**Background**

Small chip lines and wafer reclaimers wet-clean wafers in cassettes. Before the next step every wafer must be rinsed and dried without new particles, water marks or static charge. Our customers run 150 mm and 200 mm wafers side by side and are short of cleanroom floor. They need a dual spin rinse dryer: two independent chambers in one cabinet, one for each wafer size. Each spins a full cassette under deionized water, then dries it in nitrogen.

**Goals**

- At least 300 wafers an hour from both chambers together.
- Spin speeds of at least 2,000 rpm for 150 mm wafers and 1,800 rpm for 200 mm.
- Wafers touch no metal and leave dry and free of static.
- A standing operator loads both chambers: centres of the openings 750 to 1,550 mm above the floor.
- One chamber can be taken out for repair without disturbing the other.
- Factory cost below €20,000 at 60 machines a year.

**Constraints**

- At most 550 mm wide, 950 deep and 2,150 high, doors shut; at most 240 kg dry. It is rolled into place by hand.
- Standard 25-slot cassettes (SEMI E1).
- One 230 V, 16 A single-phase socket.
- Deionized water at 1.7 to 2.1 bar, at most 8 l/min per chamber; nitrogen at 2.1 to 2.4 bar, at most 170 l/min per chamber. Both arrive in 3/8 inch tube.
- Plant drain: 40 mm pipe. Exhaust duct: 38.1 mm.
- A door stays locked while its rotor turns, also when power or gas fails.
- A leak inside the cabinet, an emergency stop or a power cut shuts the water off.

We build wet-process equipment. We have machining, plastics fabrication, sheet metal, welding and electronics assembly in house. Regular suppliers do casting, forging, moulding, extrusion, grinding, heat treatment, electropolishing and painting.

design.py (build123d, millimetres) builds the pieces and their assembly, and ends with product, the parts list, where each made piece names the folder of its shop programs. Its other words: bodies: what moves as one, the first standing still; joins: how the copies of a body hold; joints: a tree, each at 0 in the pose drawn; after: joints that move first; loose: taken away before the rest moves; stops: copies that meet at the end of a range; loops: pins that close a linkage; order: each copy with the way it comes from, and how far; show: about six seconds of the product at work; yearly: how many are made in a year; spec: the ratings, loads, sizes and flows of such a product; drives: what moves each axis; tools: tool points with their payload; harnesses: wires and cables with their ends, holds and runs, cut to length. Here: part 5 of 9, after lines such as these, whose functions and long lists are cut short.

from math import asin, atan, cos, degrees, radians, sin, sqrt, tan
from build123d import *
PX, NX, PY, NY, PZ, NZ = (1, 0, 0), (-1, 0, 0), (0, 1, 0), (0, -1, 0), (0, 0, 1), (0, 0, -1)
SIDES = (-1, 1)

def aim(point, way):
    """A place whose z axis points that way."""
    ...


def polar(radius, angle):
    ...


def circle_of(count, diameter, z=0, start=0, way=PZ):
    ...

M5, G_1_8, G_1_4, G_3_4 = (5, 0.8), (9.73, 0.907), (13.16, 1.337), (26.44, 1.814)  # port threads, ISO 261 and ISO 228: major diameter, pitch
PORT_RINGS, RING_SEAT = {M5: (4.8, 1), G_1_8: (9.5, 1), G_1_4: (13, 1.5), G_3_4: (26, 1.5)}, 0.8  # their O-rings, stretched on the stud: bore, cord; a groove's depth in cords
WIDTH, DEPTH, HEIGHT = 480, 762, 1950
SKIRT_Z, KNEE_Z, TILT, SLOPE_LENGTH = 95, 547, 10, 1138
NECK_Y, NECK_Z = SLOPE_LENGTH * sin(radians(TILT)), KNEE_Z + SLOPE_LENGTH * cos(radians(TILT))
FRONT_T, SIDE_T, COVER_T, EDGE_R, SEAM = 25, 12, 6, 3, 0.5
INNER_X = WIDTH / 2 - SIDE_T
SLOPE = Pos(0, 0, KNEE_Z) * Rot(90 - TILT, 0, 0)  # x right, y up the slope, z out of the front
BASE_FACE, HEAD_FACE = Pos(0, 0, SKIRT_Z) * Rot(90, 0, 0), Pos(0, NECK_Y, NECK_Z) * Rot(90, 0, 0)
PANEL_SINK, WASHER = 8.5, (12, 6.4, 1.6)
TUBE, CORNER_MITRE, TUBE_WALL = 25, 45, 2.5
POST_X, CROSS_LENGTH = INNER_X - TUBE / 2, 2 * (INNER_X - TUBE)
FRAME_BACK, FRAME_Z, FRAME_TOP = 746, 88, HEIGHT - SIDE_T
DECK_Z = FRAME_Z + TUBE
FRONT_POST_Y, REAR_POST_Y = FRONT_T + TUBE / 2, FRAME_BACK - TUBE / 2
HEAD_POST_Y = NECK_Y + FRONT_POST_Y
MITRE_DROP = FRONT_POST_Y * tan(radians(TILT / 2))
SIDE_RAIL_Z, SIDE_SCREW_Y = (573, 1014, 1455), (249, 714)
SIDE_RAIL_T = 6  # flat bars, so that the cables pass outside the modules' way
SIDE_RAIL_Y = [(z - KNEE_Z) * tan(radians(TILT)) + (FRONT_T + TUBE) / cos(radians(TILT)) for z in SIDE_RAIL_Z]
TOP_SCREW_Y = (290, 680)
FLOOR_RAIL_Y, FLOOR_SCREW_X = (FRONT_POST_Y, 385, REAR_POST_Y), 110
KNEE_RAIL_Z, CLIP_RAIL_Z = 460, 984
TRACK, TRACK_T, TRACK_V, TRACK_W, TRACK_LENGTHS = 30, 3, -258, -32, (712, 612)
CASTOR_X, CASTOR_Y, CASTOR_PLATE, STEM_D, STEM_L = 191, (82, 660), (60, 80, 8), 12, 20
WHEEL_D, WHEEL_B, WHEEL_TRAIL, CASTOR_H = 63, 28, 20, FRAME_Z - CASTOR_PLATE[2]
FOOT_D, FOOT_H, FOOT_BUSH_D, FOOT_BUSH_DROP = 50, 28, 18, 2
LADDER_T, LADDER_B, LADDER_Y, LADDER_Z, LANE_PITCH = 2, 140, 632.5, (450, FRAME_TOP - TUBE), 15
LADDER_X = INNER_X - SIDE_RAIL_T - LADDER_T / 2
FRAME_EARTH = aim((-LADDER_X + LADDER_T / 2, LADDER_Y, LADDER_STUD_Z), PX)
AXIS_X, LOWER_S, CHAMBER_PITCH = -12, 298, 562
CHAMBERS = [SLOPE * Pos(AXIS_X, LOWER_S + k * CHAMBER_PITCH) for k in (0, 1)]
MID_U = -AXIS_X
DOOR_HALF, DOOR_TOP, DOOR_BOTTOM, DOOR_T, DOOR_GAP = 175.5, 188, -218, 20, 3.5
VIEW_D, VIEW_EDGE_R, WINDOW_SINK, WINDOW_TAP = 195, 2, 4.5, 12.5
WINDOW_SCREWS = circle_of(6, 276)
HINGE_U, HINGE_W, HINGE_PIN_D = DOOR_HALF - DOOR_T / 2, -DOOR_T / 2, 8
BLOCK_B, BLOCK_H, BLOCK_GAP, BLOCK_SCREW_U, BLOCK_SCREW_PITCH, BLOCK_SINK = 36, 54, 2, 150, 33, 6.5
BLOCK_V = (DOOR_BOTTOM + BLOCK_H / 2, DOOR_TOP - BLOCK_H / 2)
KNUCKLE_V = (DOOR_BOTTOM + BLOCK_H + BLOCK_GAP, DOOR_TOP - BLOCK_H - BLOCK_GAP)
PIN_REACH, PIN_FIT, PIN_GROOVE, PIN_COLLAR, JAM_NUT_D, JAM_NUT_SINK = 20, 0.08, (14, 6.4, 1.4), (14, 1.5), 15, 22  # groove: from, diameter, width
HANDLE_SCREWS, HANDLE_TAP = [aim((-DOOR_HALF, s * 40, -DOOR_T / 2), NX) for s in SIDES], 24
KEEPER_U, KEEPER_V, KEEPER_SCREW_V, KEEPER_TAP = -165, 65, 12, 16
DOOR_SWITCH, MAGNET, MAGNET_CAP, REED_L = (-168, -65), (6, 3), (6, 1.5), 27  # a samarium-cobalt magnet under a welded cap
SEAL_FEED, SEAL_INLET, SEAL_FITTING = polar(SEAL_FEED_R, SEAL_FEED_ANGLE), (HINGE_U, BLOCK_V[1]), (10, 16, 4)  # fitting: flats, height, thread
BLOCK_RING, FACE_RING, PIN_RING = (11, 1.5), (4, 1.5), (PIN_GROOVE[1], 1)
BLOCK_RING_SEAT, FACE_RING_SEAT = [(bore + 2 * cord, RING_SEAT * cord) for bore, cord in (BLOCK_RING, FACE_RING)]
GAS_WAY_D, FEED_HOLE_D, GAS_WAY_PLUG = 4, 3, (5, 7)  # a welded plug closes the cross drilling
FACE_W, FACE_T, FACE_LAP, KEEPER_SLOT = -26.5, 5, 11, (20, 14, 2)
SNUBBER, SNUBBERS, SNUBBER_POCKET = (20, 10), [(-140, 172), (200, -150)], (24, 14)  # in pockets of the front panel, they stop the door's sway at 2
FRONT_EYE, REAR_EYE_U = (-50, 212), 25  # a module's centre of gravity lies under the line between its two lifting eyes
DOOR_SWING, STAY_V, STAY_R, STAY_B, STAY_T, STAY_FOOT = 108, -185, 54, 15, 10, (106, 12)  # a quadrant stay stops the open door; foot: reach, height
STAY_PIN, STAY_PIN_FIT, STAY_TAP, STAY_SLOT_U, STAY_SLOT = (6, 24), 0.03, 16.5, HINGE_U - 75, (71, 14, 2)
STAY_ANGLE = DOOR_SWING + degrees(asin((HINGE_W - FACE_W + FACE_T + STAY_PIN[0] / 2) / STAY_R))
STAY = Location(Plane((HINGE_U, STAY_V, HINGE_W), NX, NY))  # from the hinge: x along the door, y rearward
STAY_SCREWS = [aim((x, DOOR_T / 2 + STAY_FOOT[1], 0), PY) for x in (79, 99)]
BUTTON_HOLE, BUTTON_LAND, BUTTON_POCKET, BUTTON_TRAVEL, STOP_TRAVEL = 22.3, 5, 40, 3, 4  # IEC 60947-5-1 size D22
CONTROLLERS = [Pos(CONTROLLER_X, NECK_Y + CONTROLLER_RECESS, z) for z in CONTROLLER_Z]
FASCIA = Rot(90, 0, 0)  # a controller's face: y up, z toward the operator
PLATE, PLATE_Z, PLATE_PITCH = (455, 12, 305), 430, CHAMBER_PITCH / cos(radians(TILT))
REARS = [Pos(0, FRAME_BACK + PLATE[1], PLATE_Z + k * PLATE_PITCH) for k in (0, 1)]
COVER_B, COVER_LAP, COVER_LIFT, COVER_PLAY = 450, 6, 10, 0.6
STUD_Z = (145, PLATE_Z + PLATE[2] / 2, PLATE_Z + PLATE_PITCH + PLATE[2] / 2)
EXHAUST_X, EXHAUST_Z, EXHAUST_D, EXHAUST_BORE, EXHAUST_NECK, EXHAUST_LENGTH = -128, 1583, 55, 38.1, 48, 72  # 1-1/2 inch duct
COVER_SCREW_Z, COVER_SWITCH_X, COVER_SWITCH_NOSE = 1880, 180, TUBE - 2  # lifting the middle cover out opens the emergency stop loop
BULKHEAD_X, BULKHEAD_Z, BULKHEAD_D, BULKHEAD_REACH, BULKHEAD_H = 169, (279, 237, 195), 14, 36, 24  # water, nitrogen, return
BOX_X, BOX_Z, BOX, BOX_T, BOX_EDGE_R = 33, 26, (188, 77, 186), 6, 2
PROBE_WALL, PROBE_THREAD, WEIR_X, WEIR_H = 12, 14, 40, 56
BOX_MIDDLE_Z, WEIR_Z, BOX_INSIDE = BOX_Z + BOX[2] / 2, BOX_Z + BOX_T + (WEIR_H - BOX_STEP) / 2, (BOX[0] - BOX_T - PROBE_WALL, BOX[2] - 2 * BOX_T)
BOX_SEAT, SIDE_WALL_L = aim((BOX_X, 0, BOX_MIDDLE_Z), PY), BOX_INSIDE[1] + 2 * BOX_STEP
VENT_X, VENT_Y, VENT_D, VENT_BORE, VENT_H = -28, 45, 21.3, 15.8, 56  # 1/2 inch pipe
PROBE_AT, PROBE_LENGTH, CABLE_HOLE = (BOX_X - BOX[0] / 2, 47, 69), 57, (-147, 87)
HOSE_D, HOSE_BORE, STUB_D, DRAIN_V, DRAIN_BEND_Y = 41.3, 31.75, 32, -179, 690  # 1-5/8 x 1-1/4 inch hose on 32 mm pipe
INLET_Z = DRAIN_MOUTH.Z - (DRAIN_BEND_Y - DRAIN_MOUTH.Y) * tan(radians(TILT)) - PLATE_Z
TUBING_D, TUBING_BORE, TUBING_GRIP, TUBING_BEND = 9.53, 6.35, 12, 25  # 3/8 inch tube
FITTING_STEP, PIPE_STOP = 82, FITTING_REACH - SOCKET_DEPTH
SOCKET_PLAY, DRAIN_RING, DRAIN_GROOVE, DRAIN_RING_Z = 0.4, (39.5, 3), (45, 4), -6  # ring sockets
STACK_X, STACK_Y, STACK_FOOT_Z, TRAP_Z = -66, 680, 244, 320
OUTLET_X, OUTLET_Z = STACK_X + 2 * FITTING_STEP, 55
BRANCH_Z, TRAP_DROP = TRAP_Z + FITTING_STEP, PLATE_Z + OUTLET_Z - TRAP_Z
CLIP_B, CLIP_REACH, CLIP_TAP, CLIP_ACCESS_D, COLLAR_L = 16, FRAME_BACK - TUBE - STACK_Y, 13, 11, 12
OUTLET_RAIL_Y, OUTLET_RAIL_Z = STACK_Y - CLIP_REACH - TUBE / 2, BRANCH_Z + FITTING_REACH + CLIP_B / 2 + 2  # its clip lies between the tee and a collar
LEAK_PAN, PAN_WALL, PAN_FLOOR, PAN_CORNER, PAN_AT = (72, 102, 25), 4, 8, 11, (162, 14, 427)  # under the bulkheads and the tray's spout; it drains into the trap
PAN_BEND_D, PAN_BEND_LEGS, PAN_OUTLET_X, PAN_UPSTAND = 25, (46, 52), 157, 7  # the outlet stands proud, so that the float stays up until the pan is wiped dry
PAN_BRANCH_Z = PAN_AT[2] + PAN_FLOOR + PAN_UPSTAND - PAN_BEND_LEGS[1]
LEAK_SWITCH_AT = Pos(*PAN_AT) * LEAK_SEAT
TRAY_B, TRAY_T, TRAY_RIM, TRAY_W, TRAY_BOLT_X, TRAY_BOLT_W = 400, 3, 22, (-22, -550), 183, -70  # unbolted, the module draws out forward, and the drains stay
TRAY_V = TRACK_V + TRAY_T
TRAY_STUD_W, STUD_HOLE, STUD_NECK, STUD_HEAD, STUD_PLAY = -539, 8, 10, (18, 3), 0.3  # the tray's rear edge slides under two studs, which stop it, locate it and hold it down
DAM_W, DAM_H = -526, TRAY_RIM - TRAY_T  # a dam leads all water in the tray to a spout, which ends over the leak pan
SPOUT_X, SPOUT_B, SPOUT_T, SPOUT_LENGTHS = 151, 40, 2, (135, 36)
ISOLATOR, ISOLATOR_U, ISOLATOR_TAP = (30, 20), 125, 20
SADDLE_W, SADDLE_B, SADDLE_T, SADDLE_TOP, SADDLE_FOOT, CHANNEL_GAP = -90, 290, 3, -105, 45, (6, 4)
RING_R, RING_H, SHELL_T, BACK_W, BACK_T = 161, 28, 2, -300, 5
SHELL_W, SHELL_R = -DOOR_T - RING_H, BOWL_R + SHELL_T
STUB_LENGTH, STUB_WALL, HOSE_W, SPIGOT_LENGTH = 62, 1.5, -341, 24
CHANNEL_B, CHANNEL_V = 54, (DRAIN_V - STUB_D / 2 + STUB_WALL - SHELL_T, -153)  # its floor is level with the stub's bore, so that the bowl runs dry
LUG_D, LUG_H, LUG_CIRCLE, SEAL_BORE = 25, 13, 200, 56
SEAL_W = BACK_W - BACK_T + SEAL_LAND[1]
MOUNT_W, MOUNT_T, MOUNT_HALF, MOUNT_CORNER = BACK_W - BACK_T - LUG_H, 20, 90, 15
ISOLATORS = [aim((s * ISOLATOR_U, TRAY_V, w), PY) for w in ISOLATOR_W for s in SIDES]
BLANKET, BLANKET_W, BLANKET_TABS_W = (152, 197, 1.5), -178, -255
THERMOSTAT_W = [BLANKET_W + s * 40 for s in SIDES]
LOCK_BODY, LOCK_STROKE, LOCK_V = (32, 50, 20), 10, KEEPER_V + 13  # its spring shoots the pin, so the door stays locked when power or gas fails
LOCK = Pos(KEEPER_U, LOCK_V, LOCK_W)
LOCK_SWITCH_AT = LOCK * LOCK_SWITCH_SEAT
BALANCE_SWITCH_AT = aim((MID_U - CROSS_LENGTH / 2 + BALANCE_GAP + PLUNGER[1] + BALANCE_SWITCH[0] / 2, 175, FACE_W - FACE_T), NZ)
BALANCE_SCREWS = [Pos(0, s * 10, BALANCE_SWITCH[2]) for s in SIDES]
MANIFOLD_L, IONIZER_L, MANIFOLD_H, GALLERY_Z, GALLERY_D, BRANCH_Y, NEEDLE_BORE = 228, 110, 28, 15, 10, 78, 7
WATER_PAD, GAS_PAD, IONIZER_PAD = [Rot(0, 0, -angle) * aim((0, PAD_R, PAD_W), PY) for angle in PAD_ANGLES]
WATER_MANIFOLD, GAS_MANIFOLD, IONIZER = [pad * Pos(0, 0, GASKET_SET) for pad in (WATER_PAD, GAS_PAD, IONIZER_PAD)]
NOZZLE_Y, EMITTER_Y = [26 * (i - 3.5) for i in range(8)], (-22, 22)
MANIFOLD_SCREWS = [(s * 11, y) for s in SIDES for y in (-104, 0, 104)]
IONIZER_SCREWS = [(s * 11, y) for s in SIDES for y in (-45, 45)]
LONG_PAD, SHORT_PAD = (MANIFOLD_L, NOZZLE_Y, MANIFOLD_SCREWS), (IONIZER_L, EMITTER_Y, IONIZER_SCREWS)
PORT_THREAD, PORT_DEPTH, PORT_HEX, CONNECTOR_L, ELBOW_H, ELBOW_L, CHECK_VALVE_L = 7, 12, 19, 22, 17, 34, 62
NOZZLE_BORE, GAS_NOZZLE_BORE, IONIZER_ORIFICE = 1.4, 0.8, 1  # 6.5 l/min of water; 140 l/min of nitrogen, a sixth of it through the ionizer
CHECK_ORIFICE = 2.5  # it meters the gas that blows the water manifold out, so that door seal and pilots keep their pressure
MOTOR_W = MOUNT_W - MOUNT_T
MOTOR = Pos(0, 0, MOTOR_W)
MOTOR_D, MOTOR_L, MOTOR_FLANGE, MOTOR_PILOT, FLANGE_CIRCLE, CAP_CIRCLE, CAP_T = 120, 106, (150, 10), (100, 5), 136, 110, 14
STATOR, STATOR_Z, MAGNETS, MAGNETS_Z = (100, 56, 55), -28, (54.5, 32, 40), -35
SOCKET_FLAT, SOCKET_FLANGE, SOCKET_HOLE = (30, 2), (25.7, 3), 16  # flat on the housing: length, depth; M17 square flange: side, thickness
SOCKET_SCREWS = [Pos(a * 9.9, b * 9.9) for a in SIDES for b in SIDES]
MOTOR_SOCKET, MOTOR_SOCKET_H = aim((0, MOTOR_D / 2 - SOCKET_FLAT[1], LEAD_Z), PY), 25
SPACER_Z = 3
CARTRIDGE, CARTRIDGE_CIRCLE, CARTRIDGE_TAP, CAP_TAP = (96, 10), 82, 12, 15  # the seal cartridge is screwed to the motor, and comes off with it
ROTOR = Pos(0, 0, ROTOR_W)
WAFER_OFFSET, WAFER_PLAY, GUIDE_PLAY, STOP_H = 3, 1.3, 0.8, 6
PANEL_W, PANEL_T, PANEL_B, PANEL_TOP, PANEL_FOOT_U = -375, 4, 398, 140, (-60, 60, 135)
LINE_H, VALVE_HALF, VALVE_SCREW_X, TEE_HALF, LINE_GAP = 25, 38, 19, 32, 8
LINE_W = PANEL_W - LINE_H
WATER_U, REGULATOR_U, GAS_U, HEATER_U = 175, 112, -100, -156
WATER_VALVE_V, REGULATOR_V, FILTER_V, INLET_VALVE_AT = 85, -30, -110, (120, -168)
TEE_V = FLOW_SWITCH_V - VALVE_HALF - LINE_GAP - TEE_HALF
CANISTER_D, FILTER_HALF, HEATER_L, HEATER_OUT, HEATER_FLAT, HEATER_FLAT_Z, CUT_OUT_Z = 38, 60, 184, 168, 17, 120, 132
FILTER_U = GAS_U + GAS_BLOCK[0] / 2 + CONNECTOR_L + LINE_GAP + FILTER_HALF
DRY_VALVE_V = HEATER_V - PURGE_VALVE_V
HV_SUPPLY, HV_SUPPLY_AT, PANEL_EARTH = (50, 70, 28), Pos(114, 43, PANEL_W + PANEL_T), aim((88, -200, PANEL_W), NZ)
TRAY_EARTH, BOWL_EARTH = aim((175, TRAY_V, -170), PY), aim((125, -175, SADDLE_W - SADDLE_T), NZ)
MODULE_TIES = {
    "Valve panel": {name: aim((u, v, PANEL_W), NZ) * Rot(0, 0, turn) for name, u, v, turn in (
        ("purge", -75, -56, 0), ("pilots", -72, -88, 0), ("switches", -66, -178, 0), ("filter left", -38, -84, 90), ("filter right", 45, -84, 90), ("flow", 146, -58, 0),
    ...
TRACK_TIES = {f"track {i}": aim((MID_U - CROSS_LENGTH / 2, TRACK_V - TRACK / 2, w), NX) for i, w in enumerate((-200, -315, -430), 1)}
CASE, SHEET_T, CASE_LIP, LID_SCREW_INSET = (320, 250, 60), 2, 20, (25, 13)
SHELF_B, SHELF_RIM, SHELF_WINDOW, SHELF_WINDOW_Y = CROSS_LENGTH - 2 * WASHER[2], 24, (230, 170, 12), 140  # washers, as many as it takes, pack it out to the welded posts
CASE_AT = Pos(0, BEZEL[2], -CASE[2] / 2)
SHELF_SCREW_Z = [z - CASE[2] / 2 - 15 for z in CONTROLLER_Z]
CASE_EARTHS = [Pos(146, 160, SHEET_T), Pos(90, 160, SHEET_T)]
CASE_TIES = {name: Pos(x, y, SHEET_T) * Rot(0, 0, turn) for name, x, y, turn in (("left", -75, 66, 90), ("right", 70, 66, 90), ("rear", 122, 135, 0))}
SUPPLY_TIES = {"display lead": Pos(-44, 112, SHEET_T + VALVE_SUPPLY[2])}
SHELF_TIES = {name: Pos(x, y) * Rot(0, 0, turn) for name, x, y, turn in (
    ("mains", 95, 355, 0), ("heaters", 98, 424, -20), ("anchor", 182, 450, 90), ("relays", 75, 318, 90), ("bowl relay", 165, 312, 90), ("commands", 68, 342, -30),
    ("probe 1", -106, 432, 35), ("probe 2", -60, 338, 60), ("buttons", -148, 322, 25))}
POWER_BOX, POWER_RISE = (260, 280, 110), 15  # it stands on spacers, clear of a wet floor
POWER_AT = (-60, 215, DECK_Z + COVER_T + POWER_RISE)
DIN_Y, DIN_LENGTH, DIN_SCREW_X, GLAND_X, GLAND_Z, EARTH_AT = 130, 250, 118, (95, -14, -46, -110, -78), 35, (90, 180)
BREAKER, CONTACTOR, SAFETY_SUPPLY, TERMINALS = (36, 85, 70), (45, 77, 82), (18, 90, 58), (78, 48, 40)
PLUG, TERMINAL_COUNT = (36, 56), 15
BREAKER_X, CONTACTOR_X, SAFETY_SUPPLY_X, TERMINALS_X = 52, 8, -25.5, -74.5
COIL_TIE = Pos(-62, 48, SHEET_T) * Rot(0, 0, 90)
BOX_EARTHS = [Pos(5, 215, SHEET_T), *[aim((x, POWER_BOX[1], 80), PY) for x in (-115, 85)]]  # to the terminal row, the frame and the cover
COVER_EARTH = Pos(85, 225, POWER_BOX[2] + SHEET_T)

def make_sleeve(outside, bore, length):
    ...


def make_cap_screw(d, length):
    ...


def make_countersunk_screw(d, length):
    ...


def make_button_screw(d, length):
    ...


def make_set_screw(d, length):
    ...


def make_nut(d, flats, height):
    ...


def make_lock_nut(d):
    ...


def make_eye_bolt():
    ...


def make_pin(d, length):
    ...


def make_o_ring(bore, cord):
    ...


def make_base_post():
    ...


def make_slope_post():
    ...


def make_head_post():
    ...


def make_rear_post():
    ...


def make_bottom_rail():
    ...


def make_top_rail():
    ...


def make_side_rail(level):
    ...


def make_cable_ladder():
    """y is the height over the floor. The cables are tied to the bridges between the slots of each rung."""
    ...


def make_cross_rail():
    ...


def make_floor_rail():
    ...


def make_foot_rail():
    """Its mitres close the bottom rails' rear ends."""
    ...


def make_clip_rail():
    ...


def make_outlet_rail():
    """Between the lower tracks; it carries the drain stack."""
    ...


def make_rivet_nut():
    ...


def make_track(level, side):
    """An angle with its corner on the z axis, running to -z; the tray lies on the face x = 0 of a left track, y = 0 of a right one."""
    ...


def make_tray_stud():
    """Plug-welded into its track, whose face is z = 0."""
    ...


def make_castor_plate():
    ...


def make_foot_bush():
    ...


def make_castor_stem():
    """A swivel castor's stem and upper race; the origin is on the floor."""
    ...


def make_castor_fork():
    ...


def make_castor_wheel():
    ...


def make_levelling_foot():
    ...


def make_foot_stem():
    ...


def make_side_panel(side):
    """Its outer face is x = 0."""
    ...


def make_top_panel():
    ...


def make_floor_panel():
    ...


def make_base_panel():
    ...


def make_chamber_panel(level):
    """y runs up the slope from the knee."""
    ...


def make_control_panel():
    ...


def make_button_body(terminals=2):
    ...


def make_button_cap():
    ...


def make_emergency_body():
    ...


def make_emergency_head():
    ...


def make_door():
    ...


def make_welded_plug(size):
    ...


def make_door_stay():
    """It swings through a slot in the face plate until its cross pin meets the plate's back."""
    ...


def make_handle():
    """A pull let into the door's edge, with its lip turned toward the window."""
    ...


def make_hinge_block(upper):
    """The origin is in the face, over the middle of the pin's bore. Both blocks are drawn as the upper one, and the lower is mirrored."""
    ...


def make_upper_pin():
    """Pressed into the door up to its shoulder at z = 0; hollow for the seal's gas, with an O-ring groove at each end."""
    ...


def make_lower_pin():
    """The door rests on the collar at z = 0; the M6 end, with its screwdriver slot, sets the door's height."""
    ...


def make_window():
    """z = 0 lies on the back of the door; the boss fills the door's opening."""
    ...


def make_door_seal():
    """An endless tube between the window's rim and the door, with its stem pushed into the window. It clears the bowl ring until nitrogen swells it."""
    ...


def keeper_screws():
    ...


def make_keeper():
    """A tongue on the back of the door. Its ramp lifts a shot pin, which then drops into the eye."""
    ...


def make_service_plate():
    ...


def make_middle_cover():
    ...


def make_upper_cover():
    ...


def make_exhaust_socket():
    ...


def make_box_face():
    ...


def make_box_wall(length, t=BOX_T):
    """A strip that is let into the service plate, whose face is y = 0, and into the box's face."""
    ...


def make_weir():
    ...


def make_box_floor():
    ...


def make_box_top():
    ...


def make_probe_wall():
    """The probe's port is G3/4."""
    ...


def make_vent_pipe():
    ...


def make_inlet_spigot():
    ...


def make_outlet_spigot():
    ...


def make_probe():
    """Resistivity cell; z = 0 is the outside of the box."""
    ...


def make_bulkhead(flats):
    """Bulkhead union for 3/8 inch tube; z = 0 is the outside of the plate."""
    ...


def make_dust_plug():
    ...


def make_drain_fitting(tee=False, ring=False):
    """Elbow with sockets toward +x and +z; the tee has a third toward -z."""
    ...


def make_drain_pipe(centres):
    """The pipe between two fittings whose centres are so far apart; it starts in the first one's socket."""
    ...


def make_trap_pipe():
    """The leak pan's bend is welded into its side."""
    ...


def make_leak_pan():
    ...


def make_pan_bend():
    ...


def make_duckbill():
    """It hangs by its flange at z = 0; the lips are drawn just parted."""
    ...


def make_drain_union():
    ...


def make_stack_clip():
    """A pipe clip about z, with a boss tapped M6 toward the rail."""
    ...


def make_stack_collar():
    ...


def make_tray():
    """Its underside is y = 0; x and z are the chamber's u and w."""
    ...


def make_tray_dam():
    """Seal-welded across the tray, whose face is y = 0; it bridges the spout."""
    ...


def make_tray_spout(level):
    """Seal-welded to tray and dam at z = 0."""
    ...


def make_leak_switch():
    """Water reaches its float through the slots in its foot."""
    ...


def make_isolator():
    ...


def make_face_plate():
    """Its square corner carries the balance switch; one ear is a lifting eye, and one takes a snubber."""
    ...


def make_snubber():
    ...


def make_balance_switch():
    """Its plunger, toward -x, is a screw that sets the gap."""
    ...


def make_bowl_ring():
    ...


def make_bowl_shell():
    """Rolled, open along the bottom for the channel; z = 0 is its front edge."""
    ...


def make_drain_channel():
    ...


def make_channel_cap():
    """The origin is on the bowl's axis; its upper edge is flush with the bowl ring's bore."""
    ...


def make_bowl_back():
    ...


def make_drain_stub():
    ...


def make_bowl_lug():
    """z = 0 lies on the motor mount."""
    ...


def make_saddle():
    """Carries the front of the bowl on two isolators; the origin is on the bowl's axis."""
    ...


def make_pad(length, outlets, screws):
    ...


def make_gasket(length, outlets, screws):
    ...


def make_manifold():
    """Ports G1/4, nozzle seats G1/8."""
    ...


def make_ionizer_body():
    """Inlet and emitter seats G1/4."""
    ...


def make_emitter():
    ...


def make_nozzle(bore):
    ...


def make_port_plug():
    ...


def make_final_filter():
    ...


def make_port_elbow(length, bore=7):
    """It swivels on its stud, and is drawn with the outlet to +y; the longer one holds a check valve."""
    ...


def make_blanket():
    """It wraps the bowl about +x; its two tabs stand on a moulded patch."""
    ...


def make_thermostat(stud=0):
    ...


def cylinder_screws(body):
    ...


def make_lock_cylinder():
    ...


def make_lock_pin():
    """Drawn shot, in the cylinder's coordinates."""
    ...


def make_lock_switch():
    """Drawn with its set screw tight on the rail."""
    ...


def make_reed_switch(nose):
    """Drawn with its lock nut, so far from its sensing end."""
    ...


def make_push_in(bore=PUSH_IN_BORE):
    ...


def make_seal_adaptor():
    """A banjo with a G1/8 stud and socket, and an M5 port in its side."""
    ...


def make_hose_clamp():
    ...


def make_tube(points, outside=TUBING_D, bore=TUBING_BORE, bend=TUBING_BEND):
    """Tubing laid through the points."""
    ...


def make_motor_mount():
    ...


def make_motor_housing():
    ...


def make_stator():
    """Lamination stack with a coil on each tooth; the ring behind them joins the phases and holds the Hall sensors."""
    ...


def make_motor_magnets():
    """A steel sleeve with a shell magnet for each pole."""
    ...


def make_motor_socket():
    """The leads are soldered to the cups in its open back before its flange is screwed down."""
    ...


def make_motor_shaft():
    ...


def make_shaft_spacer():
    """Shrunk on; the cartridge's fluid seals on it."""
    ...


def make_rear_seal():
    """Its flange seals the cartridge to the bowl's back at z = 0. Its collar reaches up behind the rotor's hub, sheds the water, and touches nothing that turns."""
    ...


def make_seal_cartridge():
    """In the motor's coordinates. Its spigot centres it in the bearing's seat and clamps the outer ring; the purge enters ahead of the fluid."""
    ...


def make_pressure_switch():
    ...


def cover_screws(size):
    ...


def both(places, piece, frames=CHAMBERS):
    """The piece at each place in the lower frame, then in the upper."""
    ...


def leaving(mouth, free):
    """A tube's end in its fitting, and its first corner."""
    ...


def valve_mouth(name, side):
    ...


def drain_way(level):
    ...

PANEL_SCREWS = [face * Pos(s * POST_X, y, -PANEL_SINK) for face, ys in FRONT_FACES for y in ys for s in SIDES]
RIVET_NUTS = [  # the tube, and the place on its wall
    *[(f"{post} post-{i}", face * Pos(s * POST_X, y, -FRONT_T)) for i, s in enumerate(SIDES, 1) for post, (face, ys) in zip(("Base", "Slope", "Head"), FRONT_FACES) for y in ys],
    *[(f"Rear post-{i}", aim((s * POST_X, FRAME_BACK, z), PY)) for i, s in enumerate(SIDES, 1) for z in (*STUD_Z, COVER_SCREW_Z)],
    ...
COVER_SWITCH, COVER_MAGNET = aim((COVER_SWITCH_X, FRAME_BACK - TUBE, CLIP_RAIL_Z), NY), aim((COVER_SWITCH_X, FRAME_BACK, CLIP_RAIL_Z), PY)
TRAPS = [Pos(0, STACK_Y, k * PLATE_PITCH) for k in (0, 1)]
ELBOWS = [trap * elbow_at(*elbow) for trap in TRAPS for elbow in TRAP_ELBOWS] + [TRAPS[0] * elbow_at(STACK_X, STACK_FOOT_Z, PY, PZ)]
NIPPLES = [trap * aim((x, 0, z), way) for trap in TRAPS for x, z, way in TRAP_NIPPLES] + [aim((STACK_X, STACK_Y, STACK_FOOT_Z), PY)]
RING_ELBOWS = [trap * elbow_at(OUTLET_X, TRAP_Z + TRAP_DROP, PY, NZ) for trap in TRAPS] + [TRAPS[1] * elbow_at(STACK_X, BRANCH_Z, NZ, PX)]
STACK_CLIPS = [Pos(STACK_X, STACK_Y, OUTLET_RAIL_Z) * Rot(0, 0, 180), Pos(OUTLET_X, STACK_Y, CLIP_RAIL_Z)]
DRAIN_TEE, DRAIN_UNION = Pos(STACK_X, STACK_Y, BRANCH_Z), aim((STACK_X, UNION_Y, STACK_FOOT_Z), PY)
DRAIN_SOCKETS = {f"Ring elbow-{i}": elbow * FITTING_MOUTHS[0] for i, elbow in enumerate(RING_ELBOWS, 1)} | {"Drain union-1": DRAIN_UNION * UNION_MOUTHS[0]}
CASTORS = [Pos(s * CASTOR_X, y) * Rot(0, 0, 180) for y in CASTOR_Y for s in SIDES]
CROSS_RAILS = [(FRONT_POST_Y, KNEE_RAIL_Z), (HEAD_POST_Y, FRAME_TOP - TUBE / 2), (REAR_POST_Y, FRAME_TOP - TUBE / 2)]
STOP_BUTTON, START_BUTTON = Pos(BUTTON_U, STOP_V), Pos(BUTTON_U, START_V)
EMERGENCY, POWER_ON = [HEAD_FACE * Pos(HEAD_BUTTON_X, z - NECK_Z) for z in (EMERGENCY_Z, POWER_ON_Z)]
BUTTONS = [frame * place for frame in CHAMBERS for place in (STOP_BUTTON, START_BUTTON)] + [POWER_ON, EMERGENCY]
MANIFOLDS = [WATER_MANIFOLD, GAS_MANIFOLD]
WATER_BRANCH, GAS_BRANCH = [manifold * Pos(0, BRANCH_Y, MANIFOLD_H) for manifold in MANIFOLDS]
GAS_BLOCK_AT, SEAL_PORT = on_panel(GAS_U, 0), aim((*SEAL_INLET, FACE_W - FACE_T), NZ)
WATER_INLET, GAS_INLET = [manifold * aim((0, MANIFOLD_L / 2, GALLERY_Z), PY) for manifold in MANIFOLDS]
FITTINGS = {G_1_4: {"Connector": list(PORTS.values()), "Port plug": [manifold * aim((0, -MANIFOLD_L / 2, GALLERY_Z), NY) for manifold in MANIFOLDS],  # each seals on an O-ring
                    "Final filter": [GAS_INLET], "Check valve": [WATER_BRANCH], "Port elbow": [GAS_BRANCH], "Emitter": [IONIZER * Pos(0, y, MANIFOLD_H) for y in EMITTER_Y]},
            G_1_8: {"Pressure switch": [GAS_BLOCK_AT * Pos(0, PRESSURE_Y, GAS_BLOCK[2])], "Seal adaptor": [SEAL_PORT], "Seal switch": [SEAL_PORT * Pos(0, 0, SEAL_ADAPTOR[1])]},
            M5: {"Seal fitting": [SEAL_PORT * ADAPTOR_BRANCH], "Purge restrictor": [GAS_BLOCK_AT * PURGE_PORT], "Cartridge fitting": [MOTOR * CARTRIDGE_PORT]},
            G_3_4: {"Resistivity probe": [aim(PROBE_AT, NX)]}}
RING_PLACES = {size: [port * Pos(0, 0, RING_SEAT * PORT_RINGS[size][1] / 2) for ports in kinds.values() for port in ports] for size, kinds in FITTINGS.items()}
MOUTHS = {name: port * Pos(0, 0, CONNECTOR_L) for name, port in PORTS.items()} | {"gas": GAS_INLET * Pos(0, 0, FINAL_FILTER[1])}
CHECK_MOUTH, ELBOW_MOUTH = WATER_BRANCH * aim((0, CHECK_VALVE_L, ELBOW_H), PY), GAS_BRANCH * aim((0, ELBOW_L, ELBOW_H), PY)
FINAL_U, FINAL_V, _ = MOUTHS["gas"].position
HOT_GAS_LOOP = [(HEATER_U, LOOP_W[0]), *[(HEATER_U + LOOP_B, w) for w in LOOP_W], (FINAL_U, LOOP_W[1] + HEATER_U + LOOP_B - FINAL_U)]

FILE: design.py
HOT_GAS_WAY = [leaving(MOUTHS["heater out"], 0)[0], *[(u, FINAL_V, w) for u, w in HOT_GAS_LOOP], leaving(MOUTHS["gas"], 0)[0]]
TEE_WAY, INLET_WAY = leaving(aim((WATER_U, TEE_V, LINE_W - TEE_HALF), NZ), 32), leaving(valve_mouth("Inlet valve", 1), 28)
SUPPLY_WAY = [*INLET_WAY, (INLET_WAY[1].X, INLET_WAY[1].Y, TEE_WAY[1].Z), *TEE_WAY[::-1]]
IONIZER_WAY = leaving(ELBOW_MOUTH, ELBOW_MOUTH.position.Z - MOUNT_W) + leaving(MOUTHS["ionizer"], MOUTHS["ionizer"].position.Z - MOUNT_W)[::-1]
DRY_GAS_WAY = leaving(MOUTHS["dry"], 30) + leaving(valve_mouth("Dry valve", -1), DRY_VALVE_V - VALVE_HALF - MOUTHS["dry"].position.Y + 30)[::-1]
FILTER_WAY = leaving(valve_mouth("Regulator", -1), REGULATOR_V - VALVE_HALF - FILTER_V) + [(FILTER_U + FILTER_HALF - TUBING_GRIP, FILTER_V, LINE_W)]
CASSETTE_AT = CHAMBERS[0] * ROTOR * Pos(0, -WAFER_OFFSET, STOP_H)
CASES = [controller * CASE_AT for controller in CONTROLLERS]
FASCIAS = [controller * FASCIA for controller in CONTROLLERS]
POWER = Pos(*POWER_AT)
DIN = POWER * Pos(0, DIN_Y, SHEET_T)
GLANDS = [POWER * aim((x, POWER_BOX[1], GLAND_Z), PY) for x in GLAND_X]
FLANGE_TIES = {f"flange {i}": aim((SHELF_B / 2, y, SHELF_SCREW_Z[1] + 1), PX) * Rot(0, 0, 90) for i, y in enumerate((520, 380), 1)}
MOUNTS = {(k, name): (carrier, frame * place) for k, track in enumerate(("Lower left track-1", "Upper left track-1"))  # level, name: the copy that carries the tie mount, its place
          for carrier, frame, places in [*[(f"{piece}-{k + 1}", CHAMBERS[k], ties) for piece, ties in MODULE_TIES.items()], (track, CHAMBERS[k], TRACK_TIES),
                                         (f"Controller tray-{k + 1}", CASES[k], CASE_TIES), (f"Valve supply-{k + 1}", CASES[k], SUPPLY_TIES), (f"Shelf-{k + 1}", CASES[k], SHELF_TIES)]
          for name, place in places.items()} | {(1, name): ("Shelf-2", place) for name, place in FLANGE_TIES.items()}
MOUNTS |= {(0, "coil"): ("Power tray-1", POWER * COIL_TIE), **{(0, f"over {i}"): ("Safety supply-1", DIN * Pos(SAFETY_SUPPLY_X, -20 * s, SAFETY_SUPPLY[2])) for i, s in enumerate(SIDES, 1)}}
BONDS = [("Cable ladder-1", FRAME_EARTH, LADDER_T), *[("Power tray-1", POWER * place, SHEET_T) for place in BOX_EARTHS],  # sheet, the face under the lug, thickness
         *[(f"{sheet}-{k + 1}", CHAMBERS[k] * place, t) for k in (0, 1) for sheet, place, t in (("Valve panel", PANEL_EARTH, PANEL_T), ("Tray", TRAY_EARTH, TRAY_T), ("Saddle", BOWL_EARTH, SADDLE_T))],
         *[(f"Controller tray-{k + 1}", CASES[k] * place, SHEET_T) for k in (0, 1) for place in CASE_EARTHS], ("Power cover-1", POWER * COVER_EARTH, SHEET_T)]
COVER_NUTS = [frame * screw * aim((0, 0, -2 * SHEET_T), NZ) for frame, size in ((CASES[0], CASE), (CASES[1], CASE), (POWER, POWER_BOX)) for screw in cover_screws(size)]
MAINS_PLUG = aim((170, 560, DECK_Z + COVER_T + PLUG[0] / 2), NY)

if __name__ == "__main__":
    base_post, slope_post, head_post, rear_post = make_base_post(), make_slope_post(), make_head_post(), make_rear_post()
    post_rows, wall_rows = ([Pos(s * x, 0) for s in SIDES] for x in (POST_X, INNER_X - SIDE_RAIL_T / 2))
    rail_z, rail_x = FRAME_Z + TUBE / 2, -CROSS_LENGTH / 2
    left_track, right_track = [Pos(MID_U - s * rail_x, TRACK_V, TRACK_W) * Rot(0, 0, turn) for s, turn in zip(SIDES, (-90, 180))]
    rotors = [chamber * ROTOR for chamber in CHAMBERS]

    def at(places, piece):
        return [place * piece for place in places]

    assembly = Compound(children=[
        *at([aim((s * POST_X, FRONT_T, rail_z), PY) * Rot(0, 0, -90 * s) for s in SIDES], make_bottom_rail()),  # Bottom rail
        *at([aim((rail_x, y, rail_z), PX) for y in FLOOR_RAIL_Y[:2]], make_floor_rail()),  # Floor rail
        aim((-POST_X, REAR_POST_Y, rail_z), PX) * Rot(0, 0, -90) * make_foot_rail(),  # Foot rail-1
        *both(Pos(0, FRONT_POST_Y, DECK_Z), base_post, post_rows),  # Base post
        *both(Pos(0, FRONT_POST_Y, KNEE_Z - MITRE_DROP) * Rot(-TILT, 0, 0), slope_post, post_rows),  # Slope post
        *both(Pos(0, HEAD_POST_Y, NECK_Z - MITRE_DROP), head_post, post_rows),  # Head post
        *both(Pos(0, REAR_POST_Y, DECK_Z), rear_post, post_rows),  # Rear post
        *both(aim((0, SIDE_RAIL_Y[0], SIDE_RAIL_Z[0]), PY), make_side_rail(0), wall_rows),  # Lower side rail
        *both(aim((0, SIDE_RAIL_Y[1], SIDE_RAIL_Z[1]), PY), make_side_rail(1), wall_rows),  # Middle side rail
        *both(aim((0, SIDE_RAIL_Y[2], SIDE_RAIL_Z[2]), PY), make_side_rail(2), wall_rows),  # Upper side rail
        *both(aim((0, HEAD_POST_Y + TUBE / 2, FRAME_TOP - TUBE / 2), PY), make_top_rail(), post_rows),  # Top rail
        *at([aim((rail_x, y, z), PX) for y, z in CROSS_RAILS], make_cross_rail()),  # Cross rail
        aim((rail_x, REAR_POST_Y, CLIP_RAIL_Z), PX) * make_clip_rail(),  # Clip rail-1
        aim((rail_x + TRACK_T, OUTLET_RAIL_Y, OUTLET_RAIL_Z), PX) * make_outlet_rail(),  # Outlet rail-1
        *at([aim((s * LADDER_X, LADDER_Y, 0), PX) for s in SIDES], make_cable_ladder()),  # Cable ladder
        *at([place for _, place in RIVET_NUTS], make_rivet_nut()),  # Rivet nut
        CHAMBERS[0] * left_track * make_track(0, -1),  # Lower left track-1
        CHAMBERS[0] * right_track * make_track(0, 1),  # Lower right track-1
        CHAMBERS[1] * left_track * make_track(1, -1),  # Upper left track-1
        CHAMBERS[1] * right_track * make_track(1, 1),  # Upper right track-1
        *both([aim((MID_U + s * TRAY_BOLT_X, TRACK_V, TRAY_STUD_W), PY) for s in SIDES], make_tray_stud()),  # Tray stud
        *both(Pos(0, 0, CASTOR_H), make_castor_plate(), CASTORS),  # Castor plate
        *at(CASTORS, make_castor_stem()),  # Castor stem
        *at(CASTORS, make_castor_fork()),  # Castor fork
        *both(aim((0, WHEEL_TRAIL, WHEEL_D / 2), PX), make_castor_wheel(), CASTORS),  # Castor wheel
        *at([Pos(s * CASTOR_X, REAR_POST_Y, FRAME_Z - FOOT_BUSH_DROP) for s in SIDES] + [castor * Pos(0, 0, CASTOR_H) for castor in CASTORS], make_foot_bush()),  # Foot bush
        *at([Pos(s * CASTOR_X, REAR_POST_Y) for s in SIDES], make_levelling_foot()),  # Levelling foot
        *at([Pos(s * CASTOR_X, REAR_POST_Y) for s in SIDES], make_foot_stem()),  # Foot stem
        *at([aim((s * CASTOR_X, REAR_POST_Y, FRAME_Z - FOOT_BUSH_DROP), NZ) for s in SIDES], make_nut(STEM_D, 18, 10.8)),  # Foot nut

        BASE_FACE * make_base_panel(),  # Base panel-1
        SLOPE * make_chamber_panel(0),  # Lower chamber panel-1
        SLOPE * make_chamber_panel(1),  # Upper chamber panel-1
        HEAD_FACE * make_control_panel(),  # Control panel-1
        *at(PANEL_SCREWS, make_sleeve(*WASHER)),  # Panel washer
        *both(Pos(0, 0, WASHER[2]), make_cap_screw(6, 30), PANEL_SCREWS),  # Panel screw
        Pos(-WIDTH / 2, 0) * make_side_panel(-1),  # Left side panel-1
        Pos(WIDTH / 2, 0) * make_side_panel(1),  # Right side panel-1
        *at([aim((s * WIDTH / 2, y, z), (s, 0, 0)) for s in SIDES for y in SIDE_SCREW_Y for z in SIDE_RAIL_Z], make_countersunk_screw(6, 20)),  # Side screw
        Pos(0, 0, HEIGHT) * make_top_panel(),  # Top panel-1
        *at([Pos(s * POST_X, y, HEIGHT) for s in SIDES for y in TOP_SCREW_Y], make_countersunk_screw(6, 25)),  # Top screw
        Pos(0, 0, DECK_Z + COVER_T) * make_floor_panel(),  # Floor panel-1
        *at([Pos(s * FLOOR_SCREW_X, y, DECK_Z + COVER_T) for s in SIDES for y in FLOOR_RAIL_Y], make_countersunk_screw(6, 20)),  # Floor screw
        Pos(0, FRAME_BACK, PLATE_Z + PLATE[2] - COVER_LAP) * make_middle_cover(),  # Middle cover-1
        COVER_MAGNET * Pos(0, 0, MAGNET_CAP[1]) * make_pin(*MAGNET),  # Cover magnet-1
        COVER_SWITCH * make_reed_switch(COVER_SWITCH_NOSE),  # Cover switch-1
        Pos(0, FRAME_BACK, PLATE_Z + PLATE_PITCH + PLATE[2] - COVER_LAP) * make_upper_cover(),  # Upper cover-1
        aim((EXHAUST_X, FRAME_BACK + COVER_T, EXHAUST_Z), PY) * make_exhaust_socket(),  # Exhaust socket-1
        *both(aim((0, FRAME_BACK + COVER_T, COVER_SCREW_Z), PY), make_countersunk_screw(6, 20), post_rows),  # Cover screw

        *both(STOP_BUTTON, make_button_body()),  # Stop button
        *both(STOP_BUTTON, make_button_cap()),  # Stop cap
        *both(START_BUTTON, make_button_body()),  # Start button
        *both(START_BUTTON, make_button_cap()),  # Start cap
        POWER_ON * make_button_body(terminals=3),  # Power button-1
        POWER_ON * make_button_cap(),  # Power cap-1
        EMERGENCY * make_sleeve(60, BUTTON_HOLE, 1),  # Emergency disc-1
        EMERGENCY * Pos(0, 0, 1) * make_emergency_body(),  # Emergency stop-1
        EMERGENCY * Pos(0, 0, 1) * make_emergency_head(),  # Emergency head-1
        *both(aim((0, 0, -BUTTON_LAND), NZ), make_sleeve(29, 22, 8), BUTTONS),  # Button nut

        *at(REARS, make_service_plate()),  # Service plate
        *at([aim((s * POST_X, FRAME_BACK + 22, z), PY) for z in STUD_Z for s in SIDES], make_set_screw(6, 35)),  # Rear stud
        *both([aim((s * POST_X, 0, PLATE[2] / 2), PY) for s in SIDES], make_sleeve(*WASHER), REARS),  # Plate washer
        *both([aim((s * POST_X, WASHER[2], PLATE[2] / 2), PY) for s in SIDES], make_nut(6, 10, 5.2), REARS),  # Plate nut
        *both(Pos(BOX_X, 0, BOX_Z + BOX_T) * Rot(0, 180, 0), make_box_floor(), REARS),  # Box floor
        *both(Pos(BOX_X, 0, BOX_Z + BOX[2] - BOX_T), make_box_top(), REARS),  # Box top
        *both(Pos(BOX_X + BOX[0] / 2 - BOX_T, 0, BOX_MIDDLE_Z) * Rot(0, 90, 0), make_box_wall(SIDE_WALL_L), REARS),  # Box side
        *both(Pos(PROBE_AT[0], 0, BOX_MIDDLE_Z) * Rot(0, 90, 0), make_probe_wall(), REARS),  # Probe wall
        *both(Pos(WEIR_X, 0, WEIR_Z) * Rot(0, 90, 0), make_weir(), REARS),  # Weir
        *both(BOX_SEAT * Pos(0, 0, BOX[1] - BOX_T), make_box_face(), REARS),  # Box face
        *both(Pos(VENT_X, VENT_Y, BOX_Z + BOX[2] - BOX_T), make_vent_pipe(), REARS),  # Vent pipe
        *both(aim((AXIS_X, 0, INLET_Z), NY), make_inlet_spigot(), REARS),  # Inlet spigot
        *both(aim((OUTLET_X, 0, OUTLET_Z), NY), make_outlet_spigot(), REARS),  # Outlet spigot
        *both(FITTINGS[G_3_4]["Resistivity probe"], make_probe(), REARS),  # Resistivity probe
        *both(RING_PLACES[G_3_4], make_o_ring(*PORT_RINGS[G_3_4]), REARS),  # Probe O-ring
        *both(aim((BULKHEAD_X, 0, BULKHEAD_Z[0]), PY), make_bulkhead(19), REARS),  # Water bulkhead
        *both([aim((BULKHEAD_X, 0, z), PY) for z in BULKHEAD_Z[1:]], make_bulkhead(17), REARS),  # Steel bulkhead
        *both([aim((BULKHEAD_X, BULKHEAD_H, z), PY) for z in BULKHEAD_Z[1:]], make_dust_plug(), REARS),  # Dust plug
        *both([aim((BULKHEAD_X, -PLATE[1], z), NY) for z in BULKHEAD_Z], make_nut(14, 21, 7), REARS),  # Bulkhead nut

        *at(ELBOWS, make_drain_fitting()),  # Drain elbow
        *at(RING_ELBOWS, make_drain_fitting(ring=True)),  # Ring elbow
        DRAIN_TEE * make_drain_fitting(tee=True),  # Drain tee-1
        DRAIN_TEE * make_drain_pipe(PLATE_PITCH),  # Stack pipe-1
        Pos(STACK_X, STACK_Y, STACK_FOOT_Z) * make_drain_pipe(BRANCH_Z - STACK_FOOT_Z),  # Drain pipe-1
        *both(Pos(OUTLET_X, 0, TRAP_Z), make_trap_pipe(), TRAPS),  # Trap pipe
        *both(Pos(PAN_OUTLET_X, 0, PAN_BRANCH_Z), make_pan_bend(), TRAPS),  # Pan bend
        *both(Pos(*PAN_AT), make_leak_pan(), TRAPS),  # Leak pan
        *both(Pos(PAN_OUTLET_X, 0, PAN_BRANCH_Z + PAN_BEND_LEGS[1]), make_duckbill(), TRAPS),  # Duckbill
        *both(LEAK_SWITCH_AT, make_leak_switch(), TRAPS),  # Leak switch
        *at(NIPPLES, make_drain_pipe(FITTING_STEP)),  # Drain nipple
        DRAIN_UNION * make_drain_union(),  # Drain union-1
        *both(Pos(0, 0, DRAIN_RING_Z), make_o_ring(*DRAIN_RING), DRAIN_SOCKETS.values()),  # Drain O-ring
        *at(STACK_CLIPS, make_stack_clip()),  # Stack clip
        *both(aim((0, CLIP_REACH + TUBE_WALL, 0), PY), make_cap_screw(6, 12), STACK_CLIPS),  # Stack screw
        STACK_CLIPS[0] * Pos(0, 0, CLIP_B / 2) * make_stack_collar(),  # Stack collar-1

        *at(CHAMBERS, make_door()),  # Door
        *at(CHAMBERS, make_handle()),  # Handle
        *both(HANDLE_SCREWS, make_countersunk_screw(4, 20)),  # Handle screw
        *both(Pos(0, 0, -DOOR_T), make_window()),  # Window
        *both([place * Pos(0, 0, -WINDOW_SINK) for place in WINDOW_SCREWS], make_cap_screw(4, 25)),  # Window screw

        *both(Pos(0, 0, -DOOR_T), make_door_seal()),  # Door seal
        *both(Pos(*SEAL_FEED, FACE_RING_SEAT[1] / 2 - DOOR_T), make_o_ring(*FACE_RING)),  # Window O-ring
        *both(aim((DOOR_HALF - SEAM, SEAL_FEED[1], HINGE_W), NX), make_welded_plug(GAS_WAY_PLUG)),  # Gas way plug
        *both(Pos(KEEPER_U, KEEPER_V, -DOOR_T), make_keeper()),  # Keeper
        *both([Pos(KEEPER_U, KEEPER_V, -DOOR_T) * screw for screw in keeper_screws()], make_countersunk_screw(4, 16)),  # Keeper screw
        *both(Pos(*DOOR_SWITCH, MAGNET_CAP[1] - DOOR_T), make_pin(*MAGNET)),  # Door magnet
        *at([*at(CHAMBERS, Pos(*DOOR_SWITCH, -DOOR_T)), COVER_MAGNET], make_welded_plug(MAGNET_CAP)),  # Magnet cap
        *both(STAY, make_door_stay()),  # Door stay
        *both(STAY * Pos(*polar(STAY_R, STAY_ANGLE), -STAY_PIN[1] / 2), make_pin(*STAY_PIN)),  # Stay pin
        *both([STAY * screw for screw in STAY_SCREWS], make_cap_screw(5, 25)),  # Stay screw
        *both(Pos(HINGE_U, BLOCK_V[0]), make_hinge_block(False)),  # Lower hinge block
        *both(Pos(HINGE_U, BLOCK_V[1]), make_hinge_block(True)),  # Upper hinge block
        *both([Pos(BLOCK_SCREW_U, v + s * BLOCK_SCREW_PITCH / 2, -BLOCK_SINK) for v in BLOCK_V for s in SIDES], make_cap_screw(5, 25)),  # Hinge screw
        *both(aim((HINGE_U, KNUCKLE_V[0], HINGE_W), PY), make_lower_pin()),  # Lower hinge pin
        *both(aim((HINGE_U, DOOR_BOTTOM + JAM_NUT_SINK, HINGE_W), NY), make_lock_nut(6)),  # Jam nut
        *both(aim((HINGE_U, KNUCKLE_V[1], HINGE_W), PY), make_upper_pin()),  # Upper hinge pin
        *both([aim((HINGE_U, KNUCKLE_V[1] + s * (PIN_GROOVE[0] + PIN_GROOVE[2] / 2), HINGE_W), PY) for s in SIDES], make_o_ring(*PIN_RING)),  # Pin O-ring
        *both(Pos(*SEAL_INLET, FACE_W + BLOCK_RING_SEAT[1] / 2), make_o_ring(*BLOCK_RING)),  # Block O-ring
        *both(SEAL_PORT, make_seal_adaptor()),  # Seal adaptor
        *both(FITTINGS[G_1_8]["Seal switch"], make_pressure_switch()),  # Seal switch
        *both(FITTINGS[M5]["Seal fitting"], make_push_in()),  # Seal fitting
        *both(RING_PLACES[M5], make_o_ring(*PORT_RINGS[M5])),  # Fitting O-ring
        *both(LOCK, make_lock_cylinder()),  # Lock cylinder
        *both(LOCK, make_lock_pin()),  # Lock pin
        *both(LOCK_SWITCH_AT, make_lock_switch()),  # Lock switch
        *both([LOCK * place for place in cylinder_screws(LOCK_BODY)], make_cap_screw(4, 20)),  # Lock screw
        *both(aim((*DOOR_SWITCH, FACE_W - FACE_T), NZ), make_reed_switch(FACE_T + 4)),  # Door switch
        *both(BALANCE_SWITCH_AT, make_balance_switch()),  # Balance switch
        *both([BALANCE_SWITCH_AT * screw for screw in BALANCE_SCREWS], make_cap_screw(3, 16)),  # Balance screw
        *both([Pos(*p, FACE_W) for p in SNUBBERS], make_snubber()),  # Snubber
        *both([Pos(*p, FACE_W + SNUBBER[1]) for p in SNUBBERS], make_button_screw(6, 16)),  # Snubber screw

        *both(Pos(0, TRACK_V), make_tray()),  # Tray
        *both([aim((MID_U + s * TRAY_BOLT_X, TRAY_V, TRAY_BOLT_W), PY) for s in SIDES], make_cap_screw(6, 16)),  # Tray bolt
        *both(Pos(MID_U, TRAY_V, DAM_W), make_tray_dam()),  # Tray dam
        CHAMBERS[0] * Pos(MID_U + SPOUT_X, TRAY_V, DAM_W) * make_tray_spout(0),  # Lower tray spout-1
        CHAMBERS[1] * Pos(MID_U + SPOUT_X, TRAY_V, DAM_W) * make_tray_spout(1),  # Upper tray spout-1
        *both(ISOLATORS, make_isolator()),  # Isolator
        *both([place * aim((0, 0, -TRAY_T), NZ) for place in ISOLATORS], make_cap_screw(8, 10)),  # Isolator screw
        *both([place * Pos(0, 0, ISOLATOR[1] + SADDLE_T) for place in ISOLATORS[:2]], make_lock_nut(8)),  # Isolator nut
        *both(Pos(0, 0, FACE_W), make_face_plate()),  # Face plate
        *both(Pos(0, 0, -DOOR_T), make_bowl_ring()),  # Bowl ring
        *both(Pos(0, 0, SHELL_W), make_bowl_shell()),  # Bowl shell
        *both(Pos(0, CHANNEL_V[1], (SHELL_W + BACK_W) / 2), make_drain_channel()),  # Drain channel
        *both(Pos(0, 0, SHELL_W), make_channel_cap()),  # Channel cap
        *both(Pos(0, 0, BACK_W), make_bowl_back()),  # Bowl back
        *both(aim((0, DRAIN_V, BACK_W), NZ), make_drain_stub()),  # Drain stub
        *both(circle_of(4, LUG_CIRCLE, MOUNT_W, 45), make_bowl_lug()),  # Bowl lug
        *both(Pos(0, 0, SADDLE_W), make_saddle()),  # Saddle
        *both([WATER_PAD, GAS_PAD], make_pad(*LONG_PAD)),  # Manifold pad
        *both(IONIZER_PAD, make_pad(*SHORT_PAD)),  # Ionizer pad
        *both([WATER_PAD, GAS_PAD], make_gasket(*LONG_PAD)),  # Manifold gasket
        *both(IONIZER_PAD, make_gasket(*SHORT_PAD)),  # Ionizer gasket
        *both(MANIFOLDS, make_manifold()),  # Manifold
        *both([WATER_MANIFOLD * Pos(0, y) for y in NOZZLE_Y], make_nozzle(NOZZLE_BORE)),  # Nozzle
        *both([GAS_MANIFOLD * Pos(0, y) for y in NOZZLE_Y], make_nozzle(GAS_NOZZLE_BORE)),  # Gas nozzle
        *both(FITTINGS[G_1_4]["Port plug"], make_port_plug()),  # Port plug
        *both(GAS_INLET, make_final_filter()),  # Final filter
        *both(WATER_BRANCH, make_port_elbow(CHECK_VALVE_L, CHECK_ORIFICE)),  # Check valve
        *both(GAS_BRANCH, make_port_elbow(ELBOW_L, IONIZER_ORIFICE)),  # Port elbow
        *both(IONIZER, make_ionizer_body()),  # Ionizer body
        *both(FITTINGS[G_1_4]["Emitter"], make_emitter()),  # Emitter
        *both([manifold * Pos(*p, MANIFOLD_H) for manifold in MANIFOLDS for p in MANIFOLD_SCREWS] + [IONIZER * Pos(*p, MANIFOLD_H) for p in IONIZER_SCREWS], make_cap_screw(4, 35)),  # Manifold screw
        *both(Pos(0, 0, BLANKET_W) * Rot(0, 0, 180), make_blanket()),  # Heater blanket
        *both([aim((-SHELL_R - BLANKET[2], 0, w), NX) * Rot(0, 0, 90) for w in THERMOSTAT_W], make_thermostat()),  # Blanket thermostat
        CHAMBERS[0] * make_tube(drain_way(0), HOSE_D, HOSE_BORE, 250),  # Lower drain hose-1
        CHAMBERS[1] * make_tube(drain_way(1), HOSE_D, HOSE_BORE, 250),  # Upper drain hose-1
        *at([place for chamber, rear in zip(CHAMBERS, REARS) for place in (chamber * Pos(0, DRAIN_V, HOSE_W - 10), rear * aim((AXIS_X, -PLATE[1] - 13, INLET_Z), PY))], make_hose_clamp()),  # Hose clamp

        *both(MOTOR, make_motor_mount()),  # Motor mount
        *both(circle_of(4, LUG_CIRCLE, MOTOR_W, 45, NZ), make_cap_screw(8, 30)),  # Mount screw
        *both(MOTOR * aim((REAR_EYE_U, MOUNT_HALF, MOUNT_T / 2), PY), make_eye_bolt()),  # Eye bolt
        *both(Pos(0, 0, SEAL_W), make_rear_seal()),  # Rear seal
        *both(MOTOR, make_seal_cartridge()),  # Seal cartridge
        *both(circle_of(3, CARTRIDGE_CIRCLE, MOTOR_W + MOTOR_PILOT[1] + CARTRIDGE[1] - 5, 90), make_cap_screw(4, 12)),  # Cartridge screw
        *both(FITTINGS[M5]["Cartridge fitting"], make_push_in()),  # Cartridge fitting
        *both(MOTOR, make_motor_housing()),  # Motor housing
        *both(circle_of(4, FLANGE_CIRCLE, MOTOR_W - MOTOR_FLANGE[1], 45, NZ), make_cap_screw(6, 25)),  # Motor screw
        *both(MOTOR * Pos(0, 0, STATOR_Z), make_stator()),  # Motor stator
        *both(MOTOR * MOTOR_SOCKET, make_motor_socket()),  # Motor socket
        *both([MOTOR * MOTOR_SOCKET * screw * Pos(0, 0, SOCKET_FLANGE[1]) for screw in SOCKET_SCREWS], make_cap_screw(3, 8)),  # Socket screw
        *both(MOTOR * aim((0, 0, MAGNETS_Z), NZ), make_motor_magnets()),  # Motor magnets
        *both(MOTOR, make_motor_shaft()),  # Motor shaft
        *both(MOTOR * Pos(0, 0, SPACER_Z), make_shaft_spacer()),  # Shaft spacer
